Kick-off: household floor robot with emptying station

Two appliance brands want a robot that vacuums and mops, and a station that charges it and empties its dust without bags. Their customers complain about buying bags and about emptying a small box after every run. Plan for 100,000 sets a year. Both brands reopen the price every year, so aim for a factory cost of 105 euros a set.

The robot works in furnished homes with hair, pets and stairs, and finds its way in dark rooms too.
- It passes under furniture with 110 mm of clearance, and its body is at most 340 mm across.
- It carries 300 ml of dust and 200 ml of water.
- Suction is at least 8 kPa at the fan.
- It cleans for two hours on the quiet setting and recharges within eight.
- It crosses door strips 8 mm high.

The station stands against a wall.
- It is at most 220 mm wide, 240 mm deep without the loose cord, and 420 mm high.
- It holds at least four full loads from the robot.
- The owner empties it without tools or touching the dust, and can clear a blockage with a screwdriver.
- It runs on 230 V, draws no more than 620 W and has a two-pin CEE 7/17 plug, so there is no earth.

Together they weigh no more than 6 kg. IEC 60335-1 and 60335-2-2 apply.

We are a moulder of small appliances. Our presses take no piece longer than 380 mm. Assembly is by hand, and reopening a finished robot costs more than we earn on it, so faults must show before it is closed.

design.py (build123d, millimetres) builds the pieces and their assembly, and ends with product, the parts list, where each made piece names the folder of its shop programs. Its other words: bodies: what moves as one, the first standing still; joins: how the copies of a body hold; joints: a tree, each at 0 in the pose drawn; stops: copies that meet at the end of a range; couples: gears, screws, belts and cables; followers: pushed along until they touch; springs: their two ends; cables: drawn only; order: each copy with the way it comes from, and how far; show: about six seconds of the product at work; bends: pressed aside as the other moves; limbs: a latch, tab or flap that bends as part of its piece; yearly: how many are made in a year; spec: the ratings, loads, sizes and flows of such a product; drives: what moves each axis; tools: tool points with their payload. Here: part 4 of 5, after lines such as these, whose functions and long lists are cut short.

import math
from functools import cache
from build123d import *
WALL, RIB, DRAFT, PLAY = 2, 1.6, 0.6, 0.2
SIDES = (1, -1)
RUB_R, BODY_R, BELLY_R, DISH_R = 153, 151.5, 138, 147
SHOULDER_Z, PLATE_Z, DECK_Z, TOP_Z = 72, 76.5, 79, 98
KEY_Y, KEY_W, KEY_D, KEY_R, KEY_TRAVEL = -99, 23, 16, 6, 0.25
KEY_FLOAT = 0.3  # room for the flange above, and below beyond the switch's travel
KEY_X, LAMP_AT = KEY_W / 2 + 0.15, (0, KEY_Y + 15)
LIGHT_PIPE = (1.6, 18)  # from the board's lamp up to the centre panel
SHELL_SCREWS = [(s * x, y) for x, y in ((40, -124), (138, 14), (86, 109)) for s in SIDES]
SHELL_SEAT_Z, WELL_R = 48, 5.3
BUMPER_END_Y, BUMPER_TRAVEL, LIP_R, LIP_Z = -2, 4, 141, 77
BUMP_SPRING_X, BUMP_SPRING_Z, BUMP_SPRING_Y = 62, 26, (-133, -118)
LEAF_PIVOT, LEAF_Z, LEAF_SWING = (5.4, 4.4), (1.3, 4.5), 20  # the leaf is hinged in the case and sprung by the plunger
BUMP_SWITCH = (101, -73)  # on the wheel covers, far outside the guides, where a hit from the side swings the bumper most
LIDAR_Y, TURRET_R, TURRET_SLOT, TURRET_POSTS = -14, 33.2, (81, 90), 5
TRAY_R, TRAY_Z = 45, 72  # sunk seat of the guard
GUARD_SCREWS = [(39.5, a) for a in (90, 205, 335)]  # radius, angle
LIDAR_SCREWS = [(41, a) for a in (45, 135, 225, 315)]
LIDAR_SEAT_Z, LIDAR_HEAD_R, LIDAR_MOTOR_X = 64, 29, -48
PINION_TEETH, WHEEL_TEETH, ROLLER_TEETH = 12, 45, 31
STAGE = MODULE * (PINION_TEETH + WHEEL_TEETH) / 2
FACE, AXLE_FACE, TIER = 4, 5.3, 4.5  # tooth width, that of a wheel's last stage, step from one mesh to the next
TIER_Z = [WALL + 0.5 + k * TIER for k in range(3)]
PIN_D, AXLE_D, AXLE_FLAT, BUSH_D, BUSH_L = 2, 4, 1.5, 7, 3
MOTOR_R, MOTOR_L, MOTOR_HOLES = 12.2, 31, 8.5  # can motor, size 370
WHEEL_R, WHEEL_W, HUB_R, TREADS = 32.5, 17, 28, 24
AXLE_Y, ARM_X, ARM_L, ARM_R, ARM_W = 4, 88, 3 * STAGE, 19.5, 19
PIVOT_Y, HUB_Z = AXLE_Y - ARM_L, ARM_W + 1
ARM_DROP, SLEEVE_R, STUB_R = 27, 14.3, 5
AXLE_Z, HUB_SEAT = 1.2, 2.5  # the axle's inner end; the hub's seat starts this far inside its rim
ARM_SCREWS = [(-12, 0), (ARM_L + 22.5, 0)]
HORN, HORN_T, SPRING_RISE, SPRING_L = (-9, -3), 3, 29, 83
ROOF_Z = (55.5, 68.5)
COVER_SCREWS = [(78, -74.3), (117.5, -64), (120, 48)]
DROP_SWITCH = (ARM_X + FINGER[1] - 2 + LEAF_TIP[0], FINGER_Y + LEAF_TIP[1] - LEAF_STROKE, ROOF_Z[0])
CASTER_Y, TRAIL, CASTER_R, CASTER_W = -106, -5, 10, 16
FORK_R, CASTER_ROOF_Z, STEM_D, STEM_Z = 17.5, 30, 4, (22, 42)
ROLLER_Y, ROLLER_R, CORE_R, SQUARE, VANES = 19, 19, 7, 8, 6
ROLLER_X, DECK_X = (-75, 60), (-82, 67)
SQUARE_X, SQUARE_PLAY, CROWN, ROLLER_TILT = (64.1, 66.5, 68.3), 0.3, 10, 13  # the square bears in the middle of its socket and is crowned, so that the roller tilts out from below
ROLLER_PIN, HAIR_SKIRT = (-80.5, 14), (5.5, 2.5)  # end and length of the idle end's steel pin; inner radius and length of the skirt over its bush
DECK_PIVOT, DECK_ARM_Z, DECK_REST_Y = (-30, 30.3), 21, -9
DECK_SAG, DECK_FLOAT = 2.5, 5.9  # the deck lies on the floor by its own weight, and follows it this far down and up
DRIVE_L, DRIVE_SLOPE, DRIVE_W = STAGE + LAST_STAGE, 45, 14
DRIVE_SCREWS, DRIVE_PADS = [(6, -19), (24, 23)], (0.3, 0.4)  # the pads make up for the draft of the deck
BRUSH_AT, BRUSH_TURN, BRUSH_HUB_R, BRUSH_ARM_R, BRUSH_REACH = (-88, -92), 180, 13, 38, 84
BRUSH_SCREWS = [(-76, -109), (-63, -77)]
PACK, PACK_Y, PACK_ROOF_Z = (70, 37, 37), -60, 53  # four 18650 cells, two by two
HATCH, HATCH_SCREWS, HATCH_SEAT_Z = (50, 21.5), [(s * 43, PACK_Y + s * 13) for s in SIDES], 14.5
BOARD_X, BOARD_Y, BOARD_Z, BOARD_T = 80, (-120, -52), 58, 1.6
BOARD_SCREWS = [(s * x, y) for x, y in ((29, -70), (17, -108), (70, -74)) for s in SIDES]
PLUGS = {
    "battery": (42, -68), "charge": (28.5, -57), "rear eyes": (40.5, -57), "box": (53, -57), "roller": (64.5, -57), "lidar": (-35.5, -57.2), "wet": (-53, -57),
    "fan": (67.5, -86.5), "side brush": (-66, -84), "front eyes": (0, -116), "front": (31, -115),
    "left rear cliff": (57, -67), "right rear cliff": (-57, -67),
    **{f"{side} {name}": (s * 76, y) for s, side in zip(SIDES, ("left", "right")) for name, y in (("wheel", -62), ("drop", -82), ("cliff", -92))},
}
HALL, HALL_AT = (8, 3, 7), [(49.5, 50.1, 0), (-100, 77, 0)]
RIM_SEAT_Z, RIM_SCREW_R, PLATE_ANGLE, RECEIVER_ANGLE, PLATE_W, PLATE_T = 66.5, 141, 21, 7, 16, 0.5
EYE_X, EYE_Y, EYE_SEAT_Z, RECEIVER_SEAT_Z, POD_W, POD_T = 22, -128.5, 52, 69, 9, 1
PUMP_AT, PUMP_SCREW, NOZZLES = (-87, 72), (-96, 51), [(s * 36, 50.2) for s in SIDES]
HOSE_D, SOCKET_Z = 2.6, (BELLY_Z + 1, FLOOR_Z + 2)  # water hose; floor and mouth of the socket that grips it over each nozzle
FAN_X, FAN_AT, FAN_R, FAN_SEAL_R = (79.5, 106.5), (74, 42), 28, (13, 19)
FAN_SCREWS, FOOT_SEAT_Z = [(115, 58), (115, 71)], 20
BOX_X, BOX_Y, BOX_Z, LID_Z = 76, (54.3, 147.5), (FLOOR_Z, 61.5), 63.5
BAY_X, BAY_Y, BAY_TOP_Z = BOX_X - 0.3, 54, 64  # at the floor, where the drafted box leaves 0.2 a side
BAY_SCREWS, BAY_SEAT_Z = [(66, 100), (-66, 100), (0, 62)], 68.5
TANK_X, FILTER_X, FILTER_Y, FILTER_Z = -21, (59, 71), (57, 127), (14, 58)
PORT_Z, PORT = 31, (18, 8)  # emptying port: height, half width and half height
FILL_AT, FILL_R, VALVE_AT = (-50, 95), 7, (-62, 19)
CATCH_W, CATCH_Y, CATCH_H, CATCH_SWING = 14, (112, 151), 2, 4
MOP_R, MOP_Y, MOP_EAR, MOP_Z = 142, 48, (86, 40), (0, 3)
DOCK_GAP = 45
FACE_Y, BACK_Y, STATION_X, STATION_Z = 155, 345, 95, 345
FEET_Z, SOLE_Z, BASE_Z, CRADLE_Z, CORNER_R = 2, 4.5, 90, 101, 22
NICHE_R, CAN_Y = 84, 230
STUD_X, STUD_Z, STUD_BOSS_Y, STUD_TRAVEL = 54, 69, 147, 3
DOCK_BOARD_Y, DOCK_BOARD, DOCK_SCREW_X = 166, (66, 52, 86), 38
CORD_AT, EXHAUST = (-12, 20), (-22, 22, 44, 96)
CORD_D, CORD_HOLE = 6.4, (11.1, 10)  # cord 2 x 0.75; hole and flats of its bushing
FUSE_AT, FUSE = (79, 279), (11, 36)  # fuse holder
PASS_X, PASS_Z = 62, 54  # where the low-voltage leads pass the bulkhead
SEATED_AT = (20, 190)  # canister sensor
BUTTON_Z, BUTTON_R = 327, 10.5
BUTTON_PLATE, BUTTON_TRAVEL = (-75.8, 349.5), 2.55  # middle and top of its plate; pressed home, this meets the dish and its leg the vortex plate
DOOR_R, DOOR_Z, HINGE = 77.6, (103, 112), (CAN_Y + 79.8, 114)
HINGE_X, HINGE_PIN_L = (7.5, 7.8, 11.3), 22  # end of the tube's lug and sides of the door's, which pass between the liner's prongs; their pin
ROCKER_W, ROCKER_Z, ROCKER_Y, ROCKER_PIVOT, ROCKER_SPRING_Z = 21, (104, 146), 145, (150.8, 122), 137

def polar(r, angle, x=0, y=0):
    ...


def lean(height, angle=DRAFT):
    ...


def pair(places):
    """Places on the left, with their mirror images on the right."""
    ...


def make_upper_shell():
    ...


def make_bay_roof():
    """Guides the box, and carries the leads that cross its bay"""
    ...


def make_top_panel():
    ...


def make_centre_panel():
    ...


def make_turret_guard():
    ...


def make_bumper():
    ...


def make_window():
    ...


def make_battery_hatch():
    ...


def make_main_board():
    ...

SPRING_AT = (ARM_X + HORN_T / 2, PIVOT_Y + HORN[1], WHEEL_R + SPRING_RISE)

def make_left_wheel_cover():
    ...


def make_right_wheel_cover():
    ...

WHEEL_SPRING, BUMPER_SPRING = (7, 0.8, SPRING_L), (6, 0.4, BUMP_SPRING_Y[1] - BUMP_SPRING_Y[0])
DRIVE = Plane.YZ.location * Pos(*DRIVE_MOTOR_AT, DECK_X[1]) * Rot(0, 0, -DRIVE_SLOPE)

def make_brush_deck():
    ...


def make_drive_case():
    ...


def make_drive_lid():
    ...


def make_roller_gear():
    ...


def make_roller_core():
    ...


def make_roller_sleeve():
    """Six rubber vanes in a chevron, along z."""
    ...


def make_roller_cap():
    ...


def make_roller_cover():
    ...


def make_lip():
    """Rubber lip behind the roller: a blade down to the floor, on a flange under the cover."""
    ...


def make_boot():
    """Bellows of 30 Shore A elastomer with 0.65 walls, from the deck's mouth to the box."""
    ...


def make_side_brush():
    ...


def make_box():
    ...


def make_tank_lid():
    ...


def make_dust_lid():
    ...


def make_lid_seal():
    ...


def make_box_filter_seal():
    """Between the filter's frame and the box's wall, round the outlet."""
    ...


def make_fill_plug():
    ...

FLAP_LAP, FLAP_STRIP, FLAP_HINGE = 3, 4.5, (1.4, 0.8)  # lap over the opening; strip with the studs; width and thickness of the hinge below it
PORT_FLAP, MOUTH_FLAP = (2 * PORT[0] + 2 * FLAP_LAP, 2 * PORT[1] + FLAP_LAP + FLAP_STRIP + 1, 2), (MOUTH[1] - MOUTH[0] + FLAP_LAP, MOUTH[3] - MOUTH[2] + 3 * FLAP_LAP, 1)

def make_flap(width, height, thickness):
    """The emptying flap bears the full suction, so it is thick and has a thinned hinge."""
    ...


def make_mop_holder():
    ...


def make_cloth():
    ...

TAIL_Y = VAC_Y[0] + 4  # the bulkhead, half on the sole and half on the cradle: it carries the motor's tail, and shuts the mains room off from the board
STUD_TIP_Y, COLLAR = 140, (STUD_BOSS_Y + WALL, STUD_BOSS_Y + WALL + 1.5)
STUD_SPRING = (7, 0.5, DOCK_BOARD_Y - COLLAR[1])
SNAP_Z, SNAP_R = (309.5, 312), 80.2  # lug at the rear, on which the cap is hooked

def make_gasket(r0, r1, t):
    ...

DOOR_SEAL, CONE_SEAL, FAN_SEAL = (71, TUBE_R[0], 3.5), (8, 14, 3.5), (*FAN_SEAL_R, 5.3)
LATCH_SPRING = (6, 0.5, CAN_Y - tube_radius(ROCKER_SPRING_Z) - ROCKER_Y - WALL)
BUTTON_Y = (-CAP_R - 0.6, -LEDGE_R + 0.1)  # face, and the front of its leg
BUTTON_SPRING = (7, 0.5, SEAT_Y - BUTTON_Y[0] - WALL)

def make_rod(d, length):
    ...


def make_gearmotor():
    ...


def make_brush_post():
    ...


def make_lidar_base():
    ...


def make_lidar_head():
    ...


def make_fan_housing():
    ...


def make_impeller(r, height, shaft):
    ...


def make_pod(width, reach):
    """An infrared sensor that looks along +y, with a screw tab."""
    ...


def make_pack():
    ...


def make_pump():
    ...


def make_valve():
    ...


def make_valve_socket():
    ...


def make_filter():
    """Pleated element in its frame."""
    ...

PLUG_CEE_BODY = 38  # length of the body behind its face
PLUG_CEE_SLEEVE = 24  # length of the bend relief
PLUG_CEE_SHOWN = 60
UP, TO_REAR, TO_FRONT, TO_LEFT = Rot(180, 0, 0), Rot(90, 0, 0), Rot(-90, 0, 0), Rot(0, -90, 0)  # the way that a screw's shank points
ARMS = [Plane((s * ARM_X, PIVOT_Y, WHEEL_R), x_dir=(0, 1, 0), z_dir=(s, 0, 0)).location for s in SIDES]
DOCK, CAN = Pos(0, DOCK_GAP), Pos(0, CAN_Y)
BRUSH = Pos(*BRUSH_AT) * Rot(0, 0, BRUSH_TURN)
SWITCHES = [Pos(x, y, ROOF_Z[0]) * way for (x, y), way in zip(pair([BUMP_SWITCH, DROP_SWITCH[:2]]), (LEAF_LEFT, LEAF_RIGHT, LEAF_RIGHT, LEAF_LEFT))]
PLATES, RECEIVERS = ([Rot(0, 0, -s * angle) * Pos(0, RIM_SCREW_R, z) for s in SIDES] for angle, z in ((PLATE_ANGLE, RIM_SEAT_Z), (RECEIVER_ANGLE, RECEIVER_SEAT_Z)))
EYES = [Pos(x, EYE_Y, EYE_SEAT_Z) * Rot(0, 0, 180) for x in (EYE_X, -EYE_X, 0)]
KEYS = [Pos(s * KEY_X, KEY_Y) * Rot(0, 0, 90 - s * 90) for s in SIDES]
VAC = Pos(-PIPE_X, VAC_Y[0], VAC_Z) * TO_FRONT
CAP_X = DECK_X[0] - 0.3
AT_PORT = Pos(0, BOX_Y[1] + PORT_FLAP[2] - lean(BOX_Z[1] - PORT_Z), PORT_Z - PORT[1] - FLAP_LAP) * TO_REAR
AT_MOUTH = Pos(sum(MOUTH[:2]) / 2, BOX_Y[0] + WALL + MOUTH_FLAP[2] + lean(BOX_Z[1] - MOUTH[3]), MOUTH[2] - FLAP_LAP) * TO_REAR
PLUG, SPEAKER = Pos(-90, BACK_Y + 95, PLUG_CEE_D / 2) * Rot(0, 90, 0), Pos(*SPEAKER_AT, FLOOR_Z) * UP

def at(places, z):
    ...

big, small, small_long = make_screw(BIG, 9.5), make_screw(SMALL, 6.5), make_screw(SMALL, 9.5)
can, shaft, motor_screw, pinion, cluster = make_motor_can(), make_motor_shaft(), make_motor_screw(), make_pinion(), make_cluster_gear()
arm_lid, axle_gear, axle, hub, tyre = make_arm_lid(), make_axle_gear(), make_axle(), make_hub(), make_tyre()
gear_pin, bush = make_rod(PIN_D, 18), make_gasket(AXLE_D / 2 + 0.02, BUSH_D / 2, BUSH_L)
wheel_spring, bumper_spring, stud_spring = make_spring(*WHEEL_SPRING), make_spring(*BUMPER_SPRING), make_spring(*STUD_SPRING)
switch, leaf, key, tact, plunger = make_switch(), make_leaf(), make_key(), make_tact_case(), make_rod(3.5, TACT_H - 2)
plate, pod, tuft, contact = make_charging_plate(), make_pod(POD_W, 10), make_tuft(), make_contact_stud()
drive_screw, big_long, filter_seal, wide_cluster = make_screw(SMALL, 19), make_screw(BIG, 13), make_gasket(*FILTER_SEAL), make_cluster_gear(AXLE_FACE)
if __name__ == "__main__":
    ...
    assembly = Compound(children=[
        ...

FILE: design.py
        *[arm * Pos(STAGE, 0, TIER_Z[0]) * cluster for arm in ARMS],  # Cluster gear
        DRIVE * Pos(STAGE, 0, TIER_Z[1] + FACE) * UP * cluster,  # Cluster gear-3
        *[arm * Pos(2 * STAGE, 0, TIER_Z[1]) * wide_cluster for arm in ARMS],  # Wide cluster gear
        *[arm * Pos(ARM_L, 0, TIER_Z[2]) * axle_gear for arm in ARMS],  # Axle gear
        *[arm * Pos(ARM_L, 0, AXLE_Z) * axle for arm in ARMS],  # Axle
        *[arm * Pos(ARM_L, 0, z) * bush for arm in ARMS for z in (1, ARM_W - WALL)],  # Bush
        *[arm * arm_lid for arm in ARMS],  # Arm lid
        *[arm * place * small_long for arm in ARMS for place in at(ARM_SCREWS, ARM_W)],  # Arm screw
        *[arm * Pos(ARM_L, 0, HUB_Z) * hub for arm in ARMS],  # Hub
        *[arm * Pos(ARM_L, 0, HUB_Z) * tyre for arm in ARMS],  # Tyre
        make_left_wheel_cover(),  # Left wheel cover-1
        make_right_wheel_cover(),  # Right wheel cover-1
        *[place * big for place in at(pair(COVER_SCREWS), WHEEL_R + WALL)],  # Cover screw
        *[Pos(s * SPRING_AT[0], *SPRING_AT[1:]) * TO_FRONT * wheel_spring for s in SIDES],  # Wheel spring
        make_brush_deck(),  # Brush deck-1
        DRIVE * make_drive_case(),  # Drive case-1
        DRIVE * make_drive_lid(),  # Drive lid-1
        DRIVE * Pos(STAGE, 0, 0) * make_rod(PIN_D, DRIVE_W),  # Drive pin-1
        DRIVE * Pos(DRIVE_L, 0, TIER_Z[0]) * make_roller_gear(),  # Roller gear-1
        *[DRIVE * place * drive_screw for place in at(DRIVE_SCREWS, DRIVE_W)],  # Drive screw
        Pos(0, ROLLER_Y, ROLLER_R) * make_roller_core(),  # Roller core-1
        Pos(ROLLER_PIN[0], ROLLER_Y, ROLLER_R) * Rot(0, 90, 0) * make_rod(AXLE_D, ROLLER_PIN[1]),  # Roller pin-1
        Pos(sum(ROLLER_X) / 2, ROLLER_Y, ROLLER_R) * Rot(0, 90, 0) * make_roller_sleeve(),  # Roller sleeve-1
        Plane.YZ.location * Pos(ROLLER_Y, ROLLER_R, CAP_X) * make_roller_cap(),  # Roller cap-1
        Plane.YZ.location * Pos(ROLLER_Y, ROLLER_R, CAP_X + 6.5 - BUSH_L) * bush,  # Bush-5
        make_roller_cover(),  # Roller cover-1
        make_lip(),  # Floor lip-1
        make_boot(),  # Duct boot-1
        make_gearmotor(),  # Side brush gearmotor-1
        BRUSH * make_brush_post(),  # Side brush post-1
        BRUSH * make_side_brush(),  # Side brush-1
        *[BRUSH * Rot(0, 0, 120 * k) * tuft for k in range(3)],  # Tuft
        make_fan_housing(),  # Fan-1
        Pos(FAN_X[1] - 10, *FAN_AT) * TO_LEFT * make_impeller(FAN_R - 4, 13, 8),  # Fan impeller-1
        Pos(FAN_X[0], *FAN_AT) * TO_LEFT * make_gasket(*FAN_SEAL),  # Fan seal-1
        make_pump(),  # Pump-1
        Pos(VALVE_AT[0], BAY_Y, VALVE_AT[1]) * TO_REAR * make_valve_socket(),  # Valve socket-1
        *[place * small for place in at([*BRUSH_SCREWS, *FAN_SCREWS, PUMP_SCREW], FOOT_SEAT_Z + WALL)],  # Module screw
        Pos(0, 0, BOARD_Z) * make_main_board(),  # Main board-1
        *[place * Pos(0, 0, BOARD_Z + BOARD_T) * tact for place in KEYS],  # Key switch
        *[place * Pos(0, 0, BOARD_Z + BOARD_T + 2) * plunger for place in KEYS],  # Key switch plunger
        *[place * small for place in at(BOARD_SCREWS, BOARD_Z + BOARD_T)],  # Board screw
        Pos(0, PACK_Y, PACK_ROOF_Z - WALL - PACK[2]) * make_pack(),  # Battery-1
        Pos(0, PACK_Y) * make_battery_hatch(),  # Battery hatch-1
        *[place * UP * small for place in at(HATCH_SCREWS, HATCH_SEAT_Z - WALL)],  # Hatch screw
        make_bumper(),  # Bumper-1
        make_window(),  # Window-1
        *[Pos(s * BUMP_SPRING_X, BUMP_SPRING_Y[0], BUMP_SPRING_Z) * TO_FRONT * bumper_spring for s in SIDES],  # Bumper spring
        make_upper_shell(),  # Upper shell-1
        *[place * UP * big for place in at(SHELL_SCREWS, SHELL_SEAT_Z - WALL)],  # Shell screw
        *[place * Pos(0, 0, -PLATE_T) * plate for place in PLATES],  # Charging plate
        *[place * pod for place in RECEIVERS + EYES[:2]],  # Docking receiver
        EYES[2] * make_pod(26, 10),  # Obstacle sensor-1
        *[place * Pos(0, 0, -t) * UP * small for places, t in ((PLATES, PLATE_T), (RECEIVERS + EYES, POD_T)) for place in places],  # Sensor screw
        make_bay_roof(),  # Bay roof-1
        *[place * UP * small for place in at(BAY_SCREWS, BAY_SEAT_Z - WALL)],  # Bay screw
        Pos(0, LIDAR_Y) * make_lidar_base(),  # Lidar base-1
        Pos(0, LIDAR_Y) * make_lidar_head(),  # Lidar head-1
        *[Pos(*polar(*place, 0, LIDAR_Y), LIDAR_SEAT_Z - WALL) * UP * small for place in LIDAR_SCREWS],  # Lidar screw
        Pos(0, LIDAR_Y) * make_turret_guard(),  # Turret guard-1
        *[Pos(*polar(*place, 0, LIDAR_Y), TRAY_Z + WALL) * small for place in GUARD_SCREWS],  # Guard screw
        *[place * key for place in KEYS],  # Key
        make_centre_panel(),  # Centre panel-1
        Pos(*LAMP_AT, DECK_Z - LIGHT_PIPE[1]) * make_rod(*LIGHT_PIPE),  # Light pipe-1
        make_top_panel(),  # Top panel-1
        make_box(),  # Box-1
        make_tank_lid(),  # Tank lid-1
        make_dust_lid(),  # Dust lid-1
        Pos(0, 0, FILTER_Z[1] + 0.3) * make_lid_seal(),  # Lid seal-1
        Pos(*FILL_AT, LID_Z - 0.2) * make_fill_plug(),  # Fill plug-1
        Pos(VALVE_AT[0], BOX_Y[0] + 5, VALVE_AT[1]) * TO_REAR * make_valve(),  # Tank valve-1
        make_filter(),  # Box filter-1
        Plane.YZ.offset(FILTER_X[1]).location * make_box_filter_seal(),  # Box filter seal-1
        AT_PORT * make_flap(*PORT_FLAP),  # Emptying flap-1
        AT_MOUTH * make_flap(*MOUTH_FLAP),  # Inlet flap-1
        make_mop_holder(),  # Mop holder-1
        Pos(0, 0, MOP_Z[0]) * make_cloth(),  # Mop cloth-1
    ])


def made(name, material, finish, **more):
    return {name: {"folder": name.lower().replace(" ", "_").replace("-", "_"), "material": material, "finish": finish, **more}}


def bought(name, what, finish=None, grams=None, **more):
    return {name: {"bought": what, **({"finish": finish, "grams": grams} if finish else {}), **more}}


def c(name, *numbers):
    """Copies of a piece: c("Hub", 1, 2) is Hub-1 and Hub-2."""
    return [f"{name}-{k}" for k in numbers]


def every(name, count):
    return c(name, *range(1, count + 1))


def ones(*names):
    return [f"{name}-1" for name in names]


def put(copies, way=None, travel=None, **more):
    return {"put": [copies] if isinstance(copies, str) else copies, **({"from": way, "travel": travel} if way else {}), **more}


def group(name, steps, way=None, travel=None, **more):
    return [{"group": name, "steps": steps}, put("@" + name, way, travel, **more)]


def swung(point, axis, angle):
    return {"at": point, "axis": axis, "angle": angle}


def placed(body, point):
    return spot(DOCK if body in STATION_BODIES else Pos(), *point)


def hinge(name, on, point, axis=(1, 0, 0), **more):
    return {"name": name, "type": "hinge", "on": on, "moves": name, "at": placed(on, point), "axis": list(axis), **more}


def slide(name, on, point, axis, travel, **more):
    return {"name": name, "type": "slide", "on": on, "moves": name, "at": placed(on, point), "axis": list(axis), "range": [0, travel], **more}


def spring(copy, start, end, point, length):
    """A coil that lies along +y from point."""
    return {"copy": copy, "from": [start, placed(start, point)], "to": [end, placed(end, (point[0], point[1] + length, point[2]))]}


def spot(place, x=0.0, y=0.0, z=0.0):
    return [round(v, 3) for v in (place * Pos(x, y, z)).position]


GRAPHITE, BLACK, GREY, PURPLE, WHITE = "#3c3d3f plastic", "#161617 plastic", "#8d8a90 plastic", "#a23ba6 plastic", "white plastic"
POM, FR = "acetal (POM)", "ABS V0"
MOTOR = "brushed DC motor 370, 12 V 8 W, 12000 rpm, with knurled shaft and Hall encoder"
MOTOR_THREADS = [{"male": False, "d": 2.5, "pitch": 0.45, "from": [0, s * MOTOR_HOLES, 0], "to": [0, s * MOTOR_HOLES, -3.6]} for s in SIDES]
SUCTION, BLOWER = "through-flow suction motor 230 V 600 W with thermal cut-out", "brushless blower motor 14.4 V 45 W, 10 kPa at 50000 rpm, with speed signal"
LIDAR, GEARMOTOR = "lidar module with belt drive and motor, 5 V 2 W, 2160 samples a second", "side brush gear motor 12 V 2 W, 50:1"
MICRO, TACT = "subminiature microswitch with leaf lever, 13 x 6, 3 A", "tact switch 6 x 6 x 5"
VOICE, MAINS = "small loudspeaker 20 x 4, 8 ohm, 0.5 W", "European mains plug CEE 7/17, 10 A, 2 m cord 2 x 0.75 mm2"
SPEAKER_PARTS = ones("Speaker", "Speaker cone", "Speaker gasket", "Speaker terminals")
PIECES = [
    *[made(n, "ABS", GRAPHITE) for n in ("Upper shell", "Top panel", "Centre panel", "Bumper", "Canister cap", "Handle")],
    *[made(n, "ABS", BLACK) for n in ("Chassis", "Bay roof", "Battery hatch", "Left arm", "Right arm", "Arm lid", "Left wheel cover", "Right wheel cover", "Brush deck", "Drive lid", "Roller cover", "Mop holder", "Key", "Door", "Dust cone", "Cyclone cluster", "Vortex plate")],
    *[made(n, FR, GRAPHITE) for n in ("Base", "Tower")],
    *[made(n, FR, BLACK) for n in ("Sole", "Cradle", "Liner", "Floor duct", "Riser", "Return pipe", "Motor cup")],
    *[made(n, POM, WHITE) for n in ("Cluster gear", "Wide cluster gear", "Caster roller")],
    *[made(n, "PA6", WHITE) for n in ("Pinion", "Axle gear", "Roller gear")],
    *[made(n, "PA6", BLACK) for n in ("Caster fork", "Hub", "Roller core")],
    made("Side brush", "TPU", BLACK),  # its arms fold away at a wall
    made("Drive case", POM, BLACK), made("Roller cap", POM, GREY), made("Door latch", POM, GREY),
    *[made(n, "PC", "#0b0b0d plastic") for n in ("Window", "Beacon window")],  # clear to infrared
    *[made(n, "ABS", "clear") for n in ("Box", "Tank lid", "Dust lid", "Clean-out cover")],
    made("Canister tube", "PC", "clear smoke grey"),
    *[made(n, "PC", PURPLE) for n in ("Separator", "Separator skirt", "Inlet scoop")],
    made("Turret guard", "PC", "#c45ccb plastic"), made("Release button", "ABS", "chrome"),
    *[made(n, "rubber EPDM", "black rubber") for n in ("Tyre", "Nose mount", "Tail mount", "Port lip", "Inlet seal", "Outlet seal", "Floor lip", "Emptying flap", "Inlet flap", "Outlet sleeve")],
    made("Roller sleeve", "rubber EPDM", "grey rubber"),
    made("Fill plug", "silicone", "grey rubber"), made("Duct boot", "TPE", "black rubber"),
    *[made(n, "foam", "black foam") for n in ("Fan seal", "Duct seal", "Clean-out seal", "Door seal", "Cone seal", "Separator seal", "Canister filter seal", "Box filter seal", "Lid seal")],  # closed cells
    made("Exhaust filter", "foam", "black foam"),  # open cells
    made("Mop cloth", "felt", "light grey felt"),
    made("Mesh", "stainless steel 304", "stainless steel"), made("Caster stem", "stainless steel 304", "stainless steel"),
    *[made(n, "brass C260", "nickel") for n in ("Charging plate", "Contact stud")],
    *[made(n, "stainless steel 304", "stainless steel") for n in ("Wheel spring", "Bumper spring", "Latch spring", "Button spring")],
    made("Contact spring", "spring steel", "nickel"), made("Counterweight", "mild steel S235", "zinc steel"),
    *[made(n, "FR4", "green") for n in ("Main board", "Station board")],
    *[bought(n + " screw", "TAPPING 2.9x9.5") for n in ("Base", "Sole", "Cup", "Cradle", "Tower", "Handle", "Cover", "Shell")],
    *[bought(n + " screw", "TAPPING 2.9x13") for n in ("Clean-out", "Liner")],
    *[bought(n + " screw", "TAPPING 2.2x6.5") for n in ("Station board", "Module", "Board", "Hatch", "Sensor", "Bay", "Lidar", "Guard")],
    bought("Arm screw", "TAPPING 2.2x9.5"), bought("Drive screw", "TAPPING 2.2x19"),
    *[bought(n + " screw", "ISO7045 M2.5x5") for n in ("Motor", "Weight")],  # set with thread locker
    *[bought(n + " pin", f"pin 2 x {length}, knurled in its seat", "stainless steel", round(0.025 * length, 2), material="stainless steel 303") for n, length in (("Gear", 18), ("Drive", DRIVE_W), ("Caster", 22), ("Door", HINGE_PIN_L), ("Latch", 20))],
    bought("Magnet", "MAGNET 6x3"), bought("Foot", "self-adhesive rubber foot 10 x 2", "black rubber", 0.2, material="rubber"),
    bought("Axle", "ground stainless shaft 4 x 36 with a D end, knurled in the gear's seat", "stainless steel", 3.5, material="stainless steel 303"),
    bought("Roller pin", f"pin 4 x {ROLLER_PIN[1]}, ground, knurled in its seat", "stainless steel", 1.4, material="stainless steel 303"),
    bought("Light pipe", "light pipe {} x {}, ribbed in its seat".format(*LIGHT_PIPE), "clear", 0.04, material="PC"),
    bought("Bush", "sintered bronze bush 4 x 7 x 3", "bronze", 0.5, material="sintered bronze"),
    bought("Motor", MOTOR, "zinc steel", 52, threads=MOTOR_THREADS), bought("Motor shaft", MOTOR, "steel", 4),
    bought("Side brush gearmotor", GEARMOTOR, WHITE, 44), bought("Side brush post", GEARMOTOR, WHITE, 2, material=POM),
    bought("Tuft", "nylon bristle tuft 56 long", "#8c8c8c plastic", 0.3, material="PA6", flexible=True),
    bought("Fan", BLOWER, BLACK, 95), bought("Fan impeller", BLOWER, WHITE, 30),
    bought("Suction motor", SUCTION, "zinc steel", 705), bought("Suction rotor", SUCTION, "steel", 45),
    bought("Lidar base", LIDAR, BLACK, 95), bought("Lidar head", LIDAR, BLACK, 55),
    bought("Battery", "lithium-ion pack 4 x 18650, 14.4 V 2600 mAh, with protection and thermistor", "blue plastic", 205),
    bought("Pump", "diaphragm water pump 5 V 1 W", WHITE, 15),
    bought("Speaker", VOICE, "zinc steel", 2.4, material="zinc steel"), bought("Speaker cone", VOICE, "black", 0.08, material="paper or polyester film", flexible=True),
    bought("Speaker gasket", VOICE, "grey", 0.04, material="grey board"), bought("Speaker terminals", VOICE, "green", 0.01, material="epoxy board with solder pads"),
    bought("Tank valve", "push-open tank valve 6 mm", WHITE, 0.5, material="ABS"), bought("Valve socket", "rubber tube socket 8 mm", "black rubber", 0.4, material="rubber EPDM"),
    bought("Box filter", "pleated HEPA element 70 x 44 x 12", "white paper", 12), bought("Canister filter", "pleated HEPA element 139 x 12", "white paper", 60),
    bought("Microswitch", MICRO, BLACK, 0.5), bought("Switch leaf", MICRO, "stainless steel", 0.1, material="stainless spring steel 301"),
    bought("Key switch", TACT, BLACK, 0.25), bought("Key switch plunger", TACT, BLACK, 0.05),
    bought("Cliff sensor", "infrared reflex sensor 3.3 V", BLACK, 2), bought("Hall sensor", "Hall switch module 3.3 to 5 V", BLACK, 0.5),
    bought("Docking receiver", "infrared receiver module 38 kHz 3.3 V", BLACK, 1.5), bought("Obstacle sensor", "infrared laser distance sensor 3.3 V", BLACK, 5),
    bought("Power supply", "potted power supply 230 V to 20 V 1 A, class II, with fuse", BLACK, 85),
    bought("Motor relay", "solid-state relay 230 V 8 A, input 5 V", BLACK, 25),
    bought("Mains fuse", "in-line fuse holder with fuse 5 x 20, T 4 A 250 V", BLACK, 6),
    bought("Cord grip", "strain relief bushing, hole 11.1 x 10, round cord 6", BLACK, 1.2, material="PA6"),
    bought("Mains plug", MAINS, BLACK, 139.2, material="pvc"), bought("Mains plug pins", MAINS, "nickel", 5.8, material="brass, nickel plated"),
]

ABOVE, BELOW, FRONT, REAR, LEFT, RIGHT = [0, 0, 1], [0, 0, -1], [0, -1, 0], [0, 1, 0], [1, 0, 0], [-1, 0, 0]
LIFT, LATCH_SWING, FLAP_SWING = 420, 9.5, 60
STATION_BODIES = ("station", "canister", "door latch", "release", "left contact", "right contact")
RATIO, ROLLER_RATIO = WHEEL_TEETH / PINION_TEETH, ROLLER_TEETH / PINION_TEETH
bodies = {
    "station": ones("Sole"),
    "suction fan": ones("Suction rotor"),
    "left contact": c("Contact stud", 1), "right contact": c("Contact stud", 2),
    "canister": ones("Canister tube", "Latch spring", "Separator", "Separator seal", "Inlet scoop", "Mesh", "Separator skirt", "Dust cone", "Cyclone cluster", "Vortex plate", "Canister filter", "Canister cap", "Outlet sleeve", "Handle", "Button spring") + every("Handle screw", 2) + every("Canister filter seal", 2),
    "door": ones("Door", "Door seal", "Cone seal", "Door pin") + c("Magnet", 3), "door latch": ones("Door latch", "Latch pin"), "release": ones("Release button"),
    "robot": SPEAKER_PARTS + ones("Chassis", "Left wheel cover", "Right wheel cover", "Duct boot", "Side brush gearmotor", "Fan", "Fan seal", "Pump", "Valve socket", "Main board", "Battery", "Battery hatch", "Counterweight", "Upper shell", "Bay roof", "Obstacle sensor", "Lidar base", "Turret guard", "Centre panel", "Light pipe", "Top panel", "Mop holder", "Mop cloth")
    + [copy for name, count in (("Cliff sensor", 5), ("Hall sensor", 2), ("Microswitch", 4), ("Cover screw", 6), ("Wheel spring", 2), ("Module screw", 5), ("Key switch", 2), ("Board screw", 6), ("Bay screw", 3), ("Hatch screw", 2), ("Weight screw", 2), ("Bumper spring", 2), ("Shell screw", 6), ("Charging plate", 2), ("Docking receiver", 4), ("Sensor screw", 7), ("Lidar screw", 4), ("Guard screw", 3)) for copy in every(name, count)] + c("Magnet", 2),
    "caster": ones("Caster fork", "Caster pin", "Caster stem"), "caster roller": ones("Caster roller"),
    "deck": ones("Brush deck", "Drive case", "Drive lid", "Drive pin", "Roller cap", "Roller cover", "Floor lip") + every("Drive screw", 2) + c("Motor", 3) + c("Motor screw", 5, 6) + c("Bush", 5),
    "roller": ones("Roller core", "Roller pin", "Roller sleeve", "Roller gear"), "roller cluster": c("Cluster gear", 3), "roller rotor": c("Motor shaft", 3) + c("Pinion", 3),
    "side brush": ones("Side brush post", "Side brush") + every("Tuft", 3),
    "fan": ones("Fan impeller"), "lidar": ones("Lidar head"), "bumper": ones("Bumper", "Window"),
    "box": ones("Box", "Tank lid", "Dust lid", "Lid seal", "Fill plug", "Tank valve", "Box filter", "Box filter seal", "Emptying flap", "Inlet flap", "Magnet"),
}
joints = [
    hinge("suction fan", "station", spot(VAC, z=40), REAR),
    slide("canister", "station", (0, CAN_Y, CRADLE_Z), ABOVE, LIFT, loose=True),
    hinge("door latch", "canister", (0, *ROCKER_PIVOT), RIGHT, range=[0, LATCH_SWING]),
    hinge("door", "canister", (0, *HINGE), range=[0, 201], after={"canister": LIFT, "door latch": LATCH_SWING}, holds_by=ones("Door latch", "Door")),
    slide("release", "canister", spot(CAN, 0, BUTTON_Y[0], BUTTON_Z), REAR, BUTTON_TRAVEL),
    slide("robot", "station", (0, 0, WHEEL_R), FRONT, 400, loose=True, range=[-DOCK_GAP, 400]),
    hinge("caster", "robot", (0, CASTER_Y, CASTER_ROOF_Z), ABOVE),
    hinge("caster roller", "caster", (0, CASTER_Y + TRAIL, CASTER_R)),
    hinge("deck", "robot", (0, *DECK_PIVOT), range=[-DECK_SAG, DECK_FLOAT], holds_by="load", lifted=True),  # the floor carries it
    hinge("roller", "deck", (0, ROLLER_Y, ROLLER_R)),
    hinge("roller cluster", "deck", spot(DRIVE, STAGE, 0, 7)),
    hinge("roller rotor", "deck", spot(DRIVE)),
    hinge("side brush", "robot", (*BRUSH_AT, FOOT_SEAT_Z), ABOVE),
    hinge("fan", "robot", (FAN_X[1] - 5, *FAN_AT)),
    hinge("lidar", "robot", (0, LIDAR_Y, LIDAR_SEAT_Z), ABOVE),
    slide("bumper", "robot", (0, -BODY_R, BUMP_SPRING_Z), REAR, BUMPER_TRAVEL),
    slide("box", "robot", (0, BOX_Y[0], PORT_Z), REAR, 110, comes_out=True, after={"robot": 200, "box catch": CATCH_SWING}),
]
couples = [
    {"follows": "roller cluster", "drive": "roller", "ratio": -ROLLER_RATIO, "between": ["Cluster gear-3", "Roller gear-1"]},
    {"follows": "roller rotor", "drive": "roller cluster", "ratio": -RATIO, "between": ["Pinion-3", "Cluster gear-3"]},
]
drives = [
    {"joint": "roller", "by": ["Motor-3", "Motor shaft-3"], "rated": 0.05, "peak": 0.16, "speed": 6600},  # 2 A at 9.5 mN m/A, through two stages of 0.93
    {"joint": "side brush", "by": ones("Side brush gearmotor", "Side brush post"), "rated": 0.03, "peak": 0.1, "speed": 960},
    {"joint": "lidar", "by": ones("Lidar base", "Lidar head"), "rated": 0.004, "peak": 0.01, "speed": 2160},
    {"joint": "fan", "by": ones("Fan", "Fan impeller"), "rated": 0.0062, "peak": 0.01, "speed": 300000},
    {"joint": "suction fan", "by": ones("Suction motor", "Suction rotor"), "rated": 0.12, "peak": 0.25, "speed": 198000},
]
stops = [
    {"joint": "deck", "at": -DECK_SAG, "between": ones("Brush deck", "Chassis")}, {"joint": "deck", "at": DECK_FLOAT, "between": ones("Brush deck", "Upper shell")},
    {"joint": "bumper", "at": 0, "between": ones("Bumper", "Chassis")}, {"joint": "bumper", "at": BUMPER_TRAVEL, "between": ones("Bumper", "Chassis")},
    {"joint": "release", "at": 0, "between": ones("Release button", "Canister cap")}, {"joint": "release", "at": BUTTON_TRAVEL, "between": ones("Release button", "Vortex plate")},
    {"joint": "door latch", "at": 0, "between": ones("Door latch", "Canister tube")},
]
springs = [
    spring("Latch spring-1", "door latch", "canister", (0, ROCKER_Y + WALL, ROCKER_SPRING_Z), LATCH_SPRING[2]),
    spring("Button spring-1", "release", "canister", spot(CAN, 0, BUTTON_Y[0] + WALL, BUTTON_Z), BUTTON_SPRING[2]),
]
joins = [
    *[[copy, "Sole-1", "glue"] for copy in every("Foot", 4)],
    *[[copy, "Chassis-1", "glue"] for copy in every("Cliff sensor", 5) + every("Hall sensor", 2) + ones("Speaker gasket")],  # located by collars, kept by a dab of hot melt
    *[[copy, "Side brush-1", "glue"] for copy in every("Tuft", 3)],
    *[[copy, "Canister filter-1", "glue"] for copy in every("Canister filter seal", 2)],
    ["Canister cap-1", "Canister tube-1", "snap"],  # hooked on the rear lug, then swung down until the button's hook catches
    ["Mop cloth-1", "Mop holder-1", "glue"],
    *[[copy, "Main board-1", "solder"] for copy in every("Key switch", 2)],
    *[[*ones(a, b), how] for a, b, how in (
        ("Beacon window", "Base", "glue"), ("Port lip", "Base", "press"), ("Riser", "Floor duct", "glue"), ("Return pipe", "Motor cup", "glue"),
        ("Inlet seal", "Liner", "press"), ("Outlet seal", "Liner", "press"), ("Exhaust filter", "Tower", "glue"), ("Cord grip", "Tower", "snap"),
        ("Nose mount", "Suction motor", "press"), ("Tail mount", "Suction motor", "press"), ("Nose mount", "Motor cup", "press"),
        ("Door seal", "Door", "glue"), ("Door pin", "Door", "press"), ("Latch pin", "Door latch", "press"),
        ("Duct seal", "Base", "glue"), ("Floor duct", "Sole", "glue"), ("Clean-out seal", "Clean-out cover", "glue"), ("Inlet seal", "Riser", "glue"), ("Outlet seal", "Return pipe", "glue"), ("Mains fuse", "Sole", "glue"),
        ("Cone seal", "Door", "glue"), ("Separator seal", "Separator", "glue"), ("Separator seal", "Canister tube", "press"), ("Outlet sleeve", "Canister cap", "glue"),
        ("Inlet scoop", "Separator", "weld"), ("Mesh", "Separator", "glue"), ("Mesh", "Separator skirt", "glue"), ("Dust cone", "Separator skirt", "glue"),
        ("Cyclone cluster", "Separator", "glue"), ("Cyclone cluster", "Separator skirt", "glue"), ("Vortex plate", "Cyclone cluster", "weld"), ("Vortex plate", "Separator", "glue"),
        ("Caster pin", "Caster fork", "press"), ("Caster stem", "Caster fork", "press"), ("Drive pin", "Drive case", "press"),
        ("Roller sleeve", "Roller core", "glue"), ("Roller pin", "Roller core", "press"), ("Roller cover", "Brush deck", "snap"), ("Floor lip", "Roller cover", "snap"),
        ("Side brush", "Side brush post", "snap"), ("Fan seal", "Fan", "glue"), ("Window", "Bumper", "glue"), ("Valve socket", "Chassis", "glue"), ("Duct boot", "Chassis", "glue"),
        ("Top panel", "Upper shell", "snap"), ("Centre panel", "Upper shell", "snap"), ("Light pipe", "Centre panel", "press"), ("Mop holder", "Chassis", "snap"),
        ("Tank lid", "Box", "weld"), ("Lid seal", "Dust lid", "glue"), ("Lid seal", "Box", "press"), ("Box filter seal", "Box filter", "glue"), ("Fill plug", "Tank lid", "press"), ("Tank valve", "Box", "glue"),
        ("Emptying flap", "Box", "snap"), ("Inlet flap", "Box", "snap"), ("Magnet", "Box", "glue"))],
    ["Hall sensor-3", "Cradle-1", "glue"], ["Magnet-2", "Mop holder-1", "glue"], ["Magnet-3", "Door-1", "glue"],
    ["Bush-5", "Roller cap-1", "press"], ["Pinion-3", "Motor shaft-3", "press"],
]
followers, wheel_steps, cover_steps = [], [], []

for k, (s, side, arm) in enumerate(zip(SIDES, ("left", "right"), ARMS), 1):
    case, cover, lid_copy, two = f"{side.title()} arm-1", f"{side.title()} wheel cover-1", f"Arm lid-{k}", (2 * k - 1, 2 * k)
    motor, rotor, pinion_copy, gear, axle_copy, hub_copy, tyre_copy = (f"{n}-{k}" for n in ("Motor", "Motor shaft", "Pinion", "Axle gear", "Axle", "Hub", "Tyre"))
    first, second, bushes, out, inward = f"Cluster gear-{k}", f"Wide cluster gear-{k}", c("Bush", *two), [s, 0, 0], [-s, 0, 0]
    bodies |= {
        f"{side} arm": [case, lid_copy, motor, *bushes, *c("Motor screw", *two), *c("Gear pin", *two), *c("Arm screw", *two)],
        f"{side} wheel": [gear, axle_copy, hub_copy, tyre_copy], f"{side} second gear": [second], f"{side} first gear": [first], f"{side} rotor": [rotor, pinion_copy],
        f"{side} key": c("Key", k) + c("Key switch plunger", k),
    }
    joints += [
        hinge(f"{side} arm", "robot", spot(arm), RIGHT, range=[0, ARM_DROP], lifted=True),
        *[hinge(f"{side} {name}", f"{side} arm", spot(arm, n * STAGE, 0, 9)) for name, n in (("wheel", 3), ("second gear", 2), ("first gear", 1), ("rotor", 0))],
        slide(f"{side} key", "robot", (s * KEY_X, KEY_Y, DECK_Z), BELOW, KEY_TRAVEL, range=[-KEY_FLOAT, KEY_TRAVEL], holds_by=c("Key switch", k) + c("Key switch plunger", k)),  # the key only lies on the plunger
        slide(f"{side} contact", "station", (s * STUD_X, STUD_BOSS_Y, STUD_Z), REAR, STUD_TRAVEL),
    ]
    couples += [{"follows": f"{side} {a}", "drive": f"{side} {b}", "ratio": -RATIO, "between": mesh} for a, b, mesh in (("second gear", "wheel", [second, gear]), ("first gear", "second gear", [first, second]), ("rotor", "first gear", [pinion_copy, first]))]
    drives.append({"joint": f"{side} wheel", "by": [motor, rotor], "rated": 0.2, "peak": 0.58, "speed": 530})  # 1.5 A at 9.5 mN m/A, through three stages of 0.92
    stops += [{"joint": f"{side} arm", "at": angle, "between": [case, cover]} for angle in (0, ARM_DROP)]
    springs += [
        spring(f"Wheel spring-{k}", f"{side} arm", "robot", (s * SPRING_AT[0], *SPRING_AT[1:]), SPRING_L),
        spring(f"Bumper spring-{k}", "bumper", "robot", (s * BUMP_SPRING_X, BUMP_SPRING_Y[0], BUMP_SPRING_Z), BUMPER_SPRING[2]),
        spring(f"Contact spring-{k}", f"{side} contact", "station", (s * STUD_X, COLLAR[1], STUD_Z), STUD_SPRING[2]),
    ]
    joins += [[a, b, "press"] for a, b in ((pinion_copy, rotor), (gear, axle_copy), (hub_copy, axle_copy), (tyre_copy, hub_copy), (bushes[0], case), (bushes[1], lid_copy), *[(pin, case) for pin in c("Gear pin", *two)])]
    joins += [[copy, cover, "glue"] for copy in c("Microswitch", k, k + 2)]
    for name, n, pusher in ((f"{side} bump lever", k, "Bumper-1"), (f"{side} drop lever", k + 2, case)):
        at, above = (spot(SWITCHES[n - 1], *LEAF_PIVOT, sum(LEAF_Z) / 2 + z) for z in (0, 1))
        bodies[name] = c("Switch leaf", n)
        joints.append(hinge(name, "robot", at, [0, 0, round(above[2] - at[2])], range=[0, LEAF_SWING]))
        followers.append({"joint": name, "between": [*bodies[name], pusher], "toward": -1})
    followers.append({"joint": f"{side} contact", "between": [f"Contact stud-{k}", f"Charging plate-{k}"], "toward": -1})
    wheel_steps += group(f"{side} arm", [
        put(case), put([motor, rotor], inward, 20), put(c("Motor screw", *two), out, 25), put(pinion_copy, out, 20), put([bushes[0], *c("Gear pin", *two)], out, 25),
        put(first, out, 25), put(second, out, 25), *group(f"{side} axle", [put(axle_copy), put(gear, inward, 20)], out, 25),
        *group(f"{side} lid", [put(lid_copy), put(bushes[1], inward, 10)], out, 30), put(c("Arm screw", *two), out, 20),
        *group(f"{side} wheel", [put(hub_copy), put(tyre_copy, out, 20)], out, 25),
    ], ABOVE, 80)
    cover_steps += group(f"{side} cover", [put(cover), *[put(c("Microswitch", n) + c("Switch leaf", n), ABOVE, 10) for n in (k, k + 2)]], ABOVE, 60)

station_steps = [
    put("Sole-1"), put(every("Foot", 4), BELOW, 10), put("Floor duct-1", ABOVE, 75),
    *group("clean-out", [put("Clean-out cover-1"), put("Clean-out seal-1", ABOVE, 30)], BELOW, 45), put(every("Clean-out screw", 4), BELOW, 25),
    *group("docking face", [
        put("Base-1"), put("Beacon window-1", FRONT, 10), put("Port lip-1", FRONT, 15), put("Duct seal-1", REAR, 10), put(every("Contact stud", 2), REAR, 35), put(every("Contact spring", 2), REAR, 30),
        put("Station board-1", REAR, 15), put(every("Station board screw", 2), REAR, 15),
    ], FRONT, 140),
    put(every("Base screw", 2), BELOW, 15),
    put(ones("Power supply", "Motor relay", "Mains fuse"), ABOVE, 90), put(every("Sole screw", 4), ABOVE, 15),
    *group("suction unit", [put(ones("Suction motor", "Suction rotor")), put("Nose mount-1", REAR, 20), put("Tail mount-1", FRONT, 15), put("Motor cup-1", REAR, 25)], ABOVE, 100),
    put(every("Cup screw", 2), ABOVE, 15),
    *group("cradle", [put("Cradle-1"), put("Hall sensor-3", BELOW, 10)], ABOVE, 60), put(every("Cradle screw", 3), BELOW, 85),
    put("Liner-1", REAR, 140), put(every("Liner screw", 2), BELOW, 100),
    put(ones("Riser", "Return pipe"), ABOVE, 70), put(ones("Inlet seal", "Outlet seal"), FRONT, 40),
    *group("tower", [put("Tower-1"), put("Exhaust filter-1", FRONT, 150), put("Cord grip-1", REAR, 10)], REAR, 150), put(every("Tower screw", 6), REAR, 30),
    put(ones("Mains plug", "Mains plug pins"), ABOVE, 20),
]
canister_steps = [
    put("Canister cap-1"), put("Handle-1", ABOVE, 25), put(every("Handle screw", 2), BELOW, 45),
    put("Outlet sleeve-1", BELOW, 35), put("Release button-1", turn=swung(spot(DOCK * CAN, 0, *BUTTON_PLATE), LEFT, 10), path=[[0, 2, 0], [0, 0, -55]]), put("Button spring-1", BELOW, 30),
    *group("bin", [
        put("Canister tube-1"),
        *group("door", [put("Door-1"), put(ones("Door seal", "Cone seal"), ABOVE, 15), put("Magnet-3", ABOVE, 10)], BELOW, 20), put("Door pin-1", LEFT, 30),
        *group("door latch", [put("Door latch-1"), put("Latch spring-1", REAR, 10)], FRONT, 15), put("Latch pin-1", LEFT, 25),
        *group("separator", [
            put("Separator-1"), put("Separator seal-1", BELOW, 45), put("Inlet scoop-1", BELOW, 40), put("Mesh-1", BELOW, 10), put("Separator skirt-1", BELOW, 10), put("Dust cone-1", BELOW, 10),
            put("Cyclone cluster-1", ABOVE, 90), put("Vortex plate-1", ABOVE, 30),
        ], ABOVE, 215),
        *group("canister filter", [put("Canister filter-1"), put("Canister filter seal-1", BELOW, 10), put("Canister filter seal-2", ABOVE, 10)], ABOVE, 25),
    ], turn=swung(spot(DOCK * CAN, 0, SNAP_R - 1, SNAP_Z[0]), LEFT, 5), path=[[0, -2.2, 0], [0, 0, -20]], aside={"Release button-1": [0, 2.2, 0]}),  # the rim cams the button in while the bin swings home
]
robot_steps = [
    put("Chassis-1"), put(every("Cliff sensor", 5) + every("Hall sensor", 2) + ones("Valve socket"), ABOVE, 60), put(SPEAKER_PARTS, ABOVE, 20),
    put("Counterweight-1", ABOVE, 50), put(every("Weight screw", 2), BELOW, 15),
    *group("caster", [put("Caster fork-1"), put("Caster roller-1", BELOW, 20), put("Caster pin-1", LEFT, 30)], BELOW, 30), put("Caster stem-1", ABOVE, 30),
    *group("deck", [
        put("Brush deck-1"),
        *group("roller drive", [
            put("Drive case-1"), put(["Motor-3", "Motor shaft-3"], RIGHT, 20), put(c("Motor screw", 5, 6), LEFT, 20), put(ones("Drive pin", "Roller gear"), LEFT, 20),
            put("Cluster gear-3", LEFT, 20), put("Pinion-3", LEFT, 15), put("Drive lid-1", LEFT, 10),
        ], LEFT, 45),
        put(every("Drive screw", 2), LEFT, 25),
    ], ABOVE, 70),
    put("Duct boot-1", ABOVE, 50), *wheel_steps, *cover_steps, put(every("Cover screw", 6), ABOVE, 20), put(every("Wheel spring", 2), ABOVE, 20),
    put(ones("Side brush gearmotor", "Side brush post"), ABOVE, 60), *group("fan", [put(ones("Fan", "Fan impeller")), put("Fan seal-1", RIGHT, 10)], ABOVE, 60),
    put("Pump-1", ABOVE, 50), put(every("Module screw", 5), ABOVE, 15),
    *group("bumper", [put("Bumper-1"), put("Window-1", FRONT, 10)], ABOVE, 60), put(every("Bumper spring", 2), ABOVE, 20),
    *group("board", [put("Main board-1"), *[put(c("Key switch", k) + c("Key switch plunger", k), ABOVE, 10) for k in (1, 2)]], ABOVE, 20), put(every("Board screw", 6), ABOVE, 15),
    *group("top", [
        put("Upper shell-1"), put(every("Charging plate", 2) + every("Docking receiver", 4) + ones("Obstacle sensor"), BELOW, 60), put(every("Sensor screw", 7), BELOW, 15),
        put("Bay roof-1", BELOW, 60), put(every("Bay screw", 3), BELOW, 15),
        put(ones("Lidar base", "Lidar head"), BELOW, 80), put(every("Lidar screw", 4), BELOW, 15), put("Turret guard-1", ABOVE, 30), put(every("Guard screw", 3), ABOVE, 15),
    ], ABOVE, 70),
    put(every("Shell screw", 6), BELOW, 55),  # then the shell's four leads are plugged through its windows
    put("Key-1", ABOVE, 20), put("Key-2", ABOVE, 20), *group("centre panel", [put("Centre panel-1"), put("Light pipe-1", BELOW, 10)], ABOVE, 35), put("Top panel-1", ABOVE, 35),
    put("Battery-1", BELOW, 50), put("Battery hatch-1", BELOW, 10), put(every("Hatch screw", 2), BELOW, 15),  # the pack is plugged in its well before it goes in
    *group("roller", [put("Roller core-1"), put("Roller pin-1", RIGHT, 15), put("Roller sleeve-1", RIGHT, 150), *group("roller cap", [put("Roller cap-1"), put("Bush-5", LEFT, 10)], RIGHT, 10)],
           turn=swung([sum(SQUARE_X[:2]) / 2, ROLLER_Y, ROLLER_R], REAR, -ROLLER_TILT), path=[[-5.5, 0, 0], [-3, 0, -lean(3, ROLLER_TILT)], [0, 0, -45]]),
    *group("roller cover", [put("Roller cover-1"), put("Floor lip-1", BELOW, 10)], BELOW, 25),
    *group("side brush", [put("Side brush-1"), put(every("Tuft", 3), BELOW, 10)], BELOW, 15),
    *group("box", [
        put("Box-1"), put("Tank valve-1", FRONT, 15), put("Magnet-1", ABOVE, 55), put("Inlet flap-1", path=[[0, 5, 0], [0, 0, 50]]), put("Emptying flap-1", REAR, 10),
        *group("box filter", [put("Box filter-1"), put("Box filter seal-1", LEFT, 10)], ABOVE, 55),
        put("Tank lid-1", ABOVE, 10), put("Fill plug-1", ABOVE, 10), *group("dust lid", [put("Dust lid-1"), put("Lid seal-1", BELOW, 10)], ABOVE, 10),
    ], REAR, 110),
    *group("mop", [put("Mop holder-1"), put("Magnet-2", ABOVE, 10), put("Mop cloth-1", BELOW, 10)], BELOW, 20),
]


def cable(d, finish, body, points, last=None):
    """A lead through points of one body; its end may lie on another."""
    ways = [(Vector(points[min(k + 1, len(points) - 1)]) - Vector(points[max(k - 1, 0)])).normalized() for k in range(len(points))]
    on = [body] * (len(points) - 1) + [last or body]
    return {"d": d, "finish": finish, "through": [[b, placed(b, p), [round(v, 3) for v in way]] for b, p, way in zip(on, points, ways)]}


def wires(d, colours, body, points, last=None, pins=None):
    """Wires of these colours side by side; each may start at a pin of its own."""
    run, colours = Vector(points[-1]) - Vector(points[0]), colours.split()
    step = Vector(-run.Y, run.X).normalized() * d
    if pins and step.dot(pins[-1] - pins[0]) < 0:
        step = -step
    ways = [[Vector(p) + step * (k - (len(colours) - 1) / 2) for p in points] for k in range(len(colours))]
    return [cable(d, f"{colour} plastic", body, [tuple(p) for p in ([pins[k]] if pins else []) + way], last) for k, (colour, way) in enumerate(zip(colours, ways))]


# The main board's sockets: poles, and the way that the pins count. Each contact takes one wire, and each plug serves one sub-assembly.
POLES = {
    "battery": (3, REAR), "charge": (2, LEFT), "rear eyes": (6, LEFT), "box": (3, LEFT), "roller": (5, LEFT), "lidar": (5, LEFT), "wet": (7, LEFT),
    "fan": (6, REAR), "side brush": (2, REAR), "front eyes": (10, LEFT), "front": (8, LEFT),
    "left rear cliff": (4, LEFT), "right rear cliff": (4, LEFT),
    **{f"{side} {name}": (poles, way) for side, way in (("left", REAR), ("right", FRONT)) for name, poles in (("wheel", 5), ("drop", 2), ("cliff", 4))},
}
# Plugs of one series and pole count have one pin-out, so that a lead fits no socket in which it does harm
JST = {"PH": (2, 8), "EH": (2.5, 8.1), "XH": (2.5, 9.8), "VH": (3.96, 16.5)}  # pitch, and height with the plug in
SERIES = dict.fromkeys(POLES, "PH") | {"battery": "VH", "charge": "EH", "side brush": "XH", "fan": "XH", "lidar": "XH"}


def lead(plug, first, d, colours, *points, last=None):
    """Wires from a socket on the main board, from that pin on. The battery's hangs under the board; the others stand on it."""
    (poles, way), (pitch, high) = POLES[plug], JST[SERIES[plug]]
    z = BOARD_Z - high if plug == "battery" else BOARD_Z + BOARD_T + high
    pins = range(first, first + len(colours.split()))
    return wires(d, colours, "robot", points, last, [Vector(*PLUGS[plug], z) + Vector(way) * pitch * (pin - (poles + 1) / 2) for pin in pins])


def bump_way(s):
    """Round the board's corner to the terminals of a bumper switch."""
    x, y = BUMP_SWITCH
    return (s * 86, -98, 60), (s * 90, -78, 62), (s * 95, -67, 63), (s * x, y + 4, ROOF_Z[0] + 3)


def socket_way(x, y):
    """Down into the socket over a nozzle."""
    return (x - 0.7, y, SOCKET_Z[1] + 2), (x, y, SOCKET_Z[0])


# Robot. 14.4 V, 4.2 A running, 8 A in a brief stall: the battery (J1, 10 A), through its fuse and the main switch, a MOSFET.
#   The left key turns it on, and the controller holds it on; off, the board draws nothing.
#   20 V 1 A from the plates (J2): a MAX1873T charges the pack at 0.6 A to 16.8 V by itself, also a flat one, and the same 20 V feed the regulators.
#   5 V 1.5 A: TPS5430. 3.3 V 0.6 A: AMS1117, for the controller, the sensors and the Linux module that maps and carries the radio.
#   Wheel motors and encoders (J3, J6): a DRV8870 each, limited to 1.5 A. Drop switches (J4, J7). Side cliff sensors (J5, J8).
#   Roller motor, 2 A stalled: DRV8870 (J9). Side brush, 0.4 A: a MOSFET, and a shunt by which the controller cuts it off in a stall (J10). Fan, 3.1 A: its own driver, with PWM and speed lines (J11).
#   Lidar, 5 V 0.4 A: serial line, a MOSFET for its supply and one for its motor (J12). Pump, 5 V 0.2 A, and speaker: MOSFETs; mop sensor (J13).
#   Bumper switches and front cliff sensor (J14). Front receivers and obstacle sensor (J15). Rear receivers (J16). Box sensor (J17). Rear cliff sensors (J18, J19).
#   There is no stop button: either key, a drop switch or a cliff sensor makes the controller cut all drivers.
# Station. 230 V 2.6 A, class II: cord to the supply, which has its own fuse; from its terminals through the 4 A fuse and the relay to the suction motor and its cut-out.
#   20 V 1 A: the supply, through the station board to the studs; a MOSFET there cuts them off while the motor relay is on. 5 V: its regulator, for the beacon, the canister sensor and the relay.
#   All mains wires lie behind the bulkhead; the two low-voltage pairs that pass it are sheathed for 300 V.
cables = [
    *lead("battery", 1, 1.7, "red white black", (42, -73, 31), (42, -73, 21), (42, -66, 16), (42, -60, 23), (41, -60, 36), (35, -60, 44)),  # long enough to be plugged with the pack outside
    *lead("charge", 1, 1.4, "red", (42, -50, 72), (56, -20, 69), (56, 60, 68), (51, 115, 67), (53, 127.5, 66.6)),
    *lead("charge", 2, 1.4, "black", (40, -49, 71), (53, -20, 69), (50, 40, 69), (30, 74, 67), (-40, 108, 67), (-53, 127.5, 66.6)),
    *lead("roller", 1, 1.2, "yellow blue red white black", (62, -46, 65), (46, -28, 54), (35.2, -16.6, 47), last="deck"),
    *lead("fan", 1, 1.1, "red red black black yellow blue", (68, -72, 71), (76, -30, 69), (76, 25, 68), (86, 46, 69), (92, 60, 66.4)),
    *lead("lidar", 1, 0.9, "red black white red blue", (-42, -50, 69), (-46, -40, 65), (-45, -26.5, 62)),
    *lead("side brush", 1, 0.9, "red black", (-68, -98, 69), (-74, -109, 62), (-72, -106, 55), (-69, -100, 53)),
    *lead("wet", 1, 0.9, "red black", (-66, -44, 69), (-76, -20, 68), (-78, 36, 62), (-88, 60, 44), (-87, 84, 32)),
    *lead("wet", 3, 0.9, "red black", (-46, -70, 71), (-20, -77, 69), (40, -77, 70), (70, -78, 72), (84, -86, 63), (82, -87, 34), spot(SPEAKER, 0, -6.2, -3.4)),
    *lead("wet", 5, 0.9, "red blue black", (-66, -46, 71), (-80, -20, 70), (-83, 36, 64), (-98, 64, 38), (-100, 77, 19)),
    *lead("box", 1, 0.9, "red blue black", (56, -46, 69), (60, -20, 69), (62, 28, 66), (62, 46, 50), (60, 48, 28), (52, 49.6, 19)),
    *lead("left rear cliff", 1, 0.9, "red yellow white black", (60, -52, 71.5), (68, -20, 70), (69, 26, 66), (86, 42, 60), (101, 47, 57), (110, 56, 48), (111, 72, 38), (109, 86, 31), (102, 96, 24), (94, 98, 23), (89, 98, 20)),  # round the fan
    *lead("right rear cliff", 1, 0.9, "red yellow white black", (-57, -52, 72.5), (-70, -20, 69), (-74, 34, 67), (-81, 53, 57), (-82, 72, 46), (-83, 88, 36), (-85.5, 95.5, 26), (-86, 97, 20)),
    *lead("rear eyes", 1, 0.9, "red white black", (48, -48, 72), (58, -20, 72), (52, 54, 70), (-16, 112, 68), (-21.4, 143, 69)),
    *lead("rear eyes", 4, 0.9, "red white black", (52, -48, 72), (63, -20, 72), (60, 62, 70), (28, 125, 68), (21.4, 143, 69)),
    *lead("front eyes", 1, 0.9, "red white black", (-9, -122, 69), (-14, -125, 62), (-18.4, -132, 54.5)),
    *lead("front eyes", 4, 0.9, "red white yellow black", (3, -122, 69), (7, -125, 62), (9, -132, 54.5)),
    *lead("front eyes", 8, 0.9, "red white black", (10, -122, 69), (15, -125, 62), (18.4, -132, 54.5)),
    *lead("front", 1, 0.9, "blue black", (12, -122, 63), (-18, -123, 54), (-30, -115, 44), (-48, -114, 45), (-66, -115, 53), *bump_way(-1)),
    *lead("front", 3, 0.9, "red yellow white black", (24, -123, 64), (12, -125, 44), (5, -131, 32), (4, -131.5, 20)),
    *lead("front", 7, 0.9, "blue black", (40, -118.6, 66), (50, -119, 63), (64, -115, 62), *bump_way(1)),
    cable(HOSE_D, "clear", "robot", [(-62, 48, 19), (-70, 46, 20), (-80, 45.5, 22), (-87, 51, 23.5)]),  # water, tank to pump
    cable(HOSE_D, "clear", "robot", [(-87, 51, 28.5), (-78, 46, 29), (-52, 47.5, 25), (-42, 49.3, 21), *socket_way(*NOZZLES[1])]),  # pump to the nozzles
    cable(HOSE_D, "clear", "robot", [(-42, 49.3, 21), (-24, 49.3, 18.5), (20, 49.3, 18.5), (31, 49.8, 18.6), *socket_way(*NOZZLES[0])]),
    cable(CORD_D, "black rubber", "station", [spot(PLUG, z=PLUG_CEE_BODY + PLUG_CEE_SLEEVE + PLUG_CEE_SHOWN), (46, BACK_Y + 92, 16), (60, BACK_Y + 76, 9), (52, BACK_Y + 54, 5), (16, BACK_Y + 44, 8), (CORD_AT[0] + 4, BACK_Y + 26, CORD_AT[1] - 3), (CORD_AT[0], BACK_Y + 6, CORD_AT[1]), (CORD_AT[0], BACK_Y - 10, CORD_AT[1]), (4, 315, 40), (22, 296, 57), (44, 278, 57), (58, 265, 40)]),
    cable(2.2, "brown plastic", "station", [(72, 264, 40), (75, 269, 50), (FUSE_AT[0], FUSE_AT[1] - 3, SOLE_Z + FUSE[1])]),
    cable(2.2, "brown plastic", "station", [(FUSE_AT[0], FUSE_AT[1] + 3, SOLE_Z + FUSE[1]), (79, 290, 47), (79, 298, 34)]),
    cable(2.2, "brown plastic", "station", [(70, 298, 34), (64, 292, 54), (42, 270, 65), (14, 238, 62), (-21, 222, 56)]),
    cable(2.2, "blue plastic", "station", [(52, 260, 40), (44, 252, 54), (14, 230, 55), (-20, 218, 51)]),
    cable(4, "white plastic", "station", [(60, 229, 40), (60, 218, 51), (PASS_X - 2.1, TAIL_Y, PASS_Z), (54, 192, 56), (34, 191, 59), (24, DOCK_BOARD_Y + 8, 59)]),  # 20 V, two cores
    cable(4, "grey plastic", "station", [(75, 318, 34), (76, 314, 58), (74, 290, 70), (70, 236, 66), (PASS_X + 2.1, TAIL_Y + 8, PASS_Z + 1), (PASS_X + 2.1, TAIL_Y, PASS_Z), (56, 194, 61), (22, 192, 64), (8, DOCK_BOARD_Y + 8, 59)]),  # relay input, two cores
    *wires(0.9, "red blue black", "station", [(-10, DOCK_BOARD_Y + 8, 59), (-4, 186, 68), (18, 190, 84), (*SEATED_AT, CRADLE_Z - WALL - HALL[2])]),
]
for s, side in zip(SIDES, ("left", "right")):
    cables += [
        *lead(f"{side} wheel", 1, 1.1, "yellow blue red white black", (s * 76, -50, 68), (s * 71, -45, 59), (s * 62, -48, 50), (s * 56.2, PIVOT_Y, WHEEL_R + MOTOR_R - 0.8), last=f"{side} arm"),
        *lead(f"{side} drop", 1, 0.9, "blue black", (s * 86, -80, 69), (s * 97, -73, 64), (s * 100, -50, 65), (s * 100, -35, 65), (s * 100, -31, 61), (s * DROP_SWITCH[0], DROP_SWITCH[1] + 4, ROOF_Z[0] + 3)),
        *lead(f"{side} cliff", 1, 0.9, "red yellow white black", (s * 88, -86, 68), (s * 104, -68, 66), (s * 116, -58, 56), (s * 118, -51, 34), (s * 117, -50, 20)),
    ]


def flap(name, place, width, height, thickness):
    """The air bends it open below its studs."""
    root = height - FLAP_STRIP
    return {"name": name.lower(), "of": f"{name}-1", "box": [[-width, -1, -1], [width, root, thickness + 1]], "at": spot(place, 0, root), "axis": LEFT, "range": [0, FLAP_SWING]}


def driving(far):
    return {"robot": far, "left wheel": math.degrees(far / WHEEL_R), "right wheel": math.degrees(far / WHEEL_R), "caster roller": math.degrees(far / CASTER_R)}
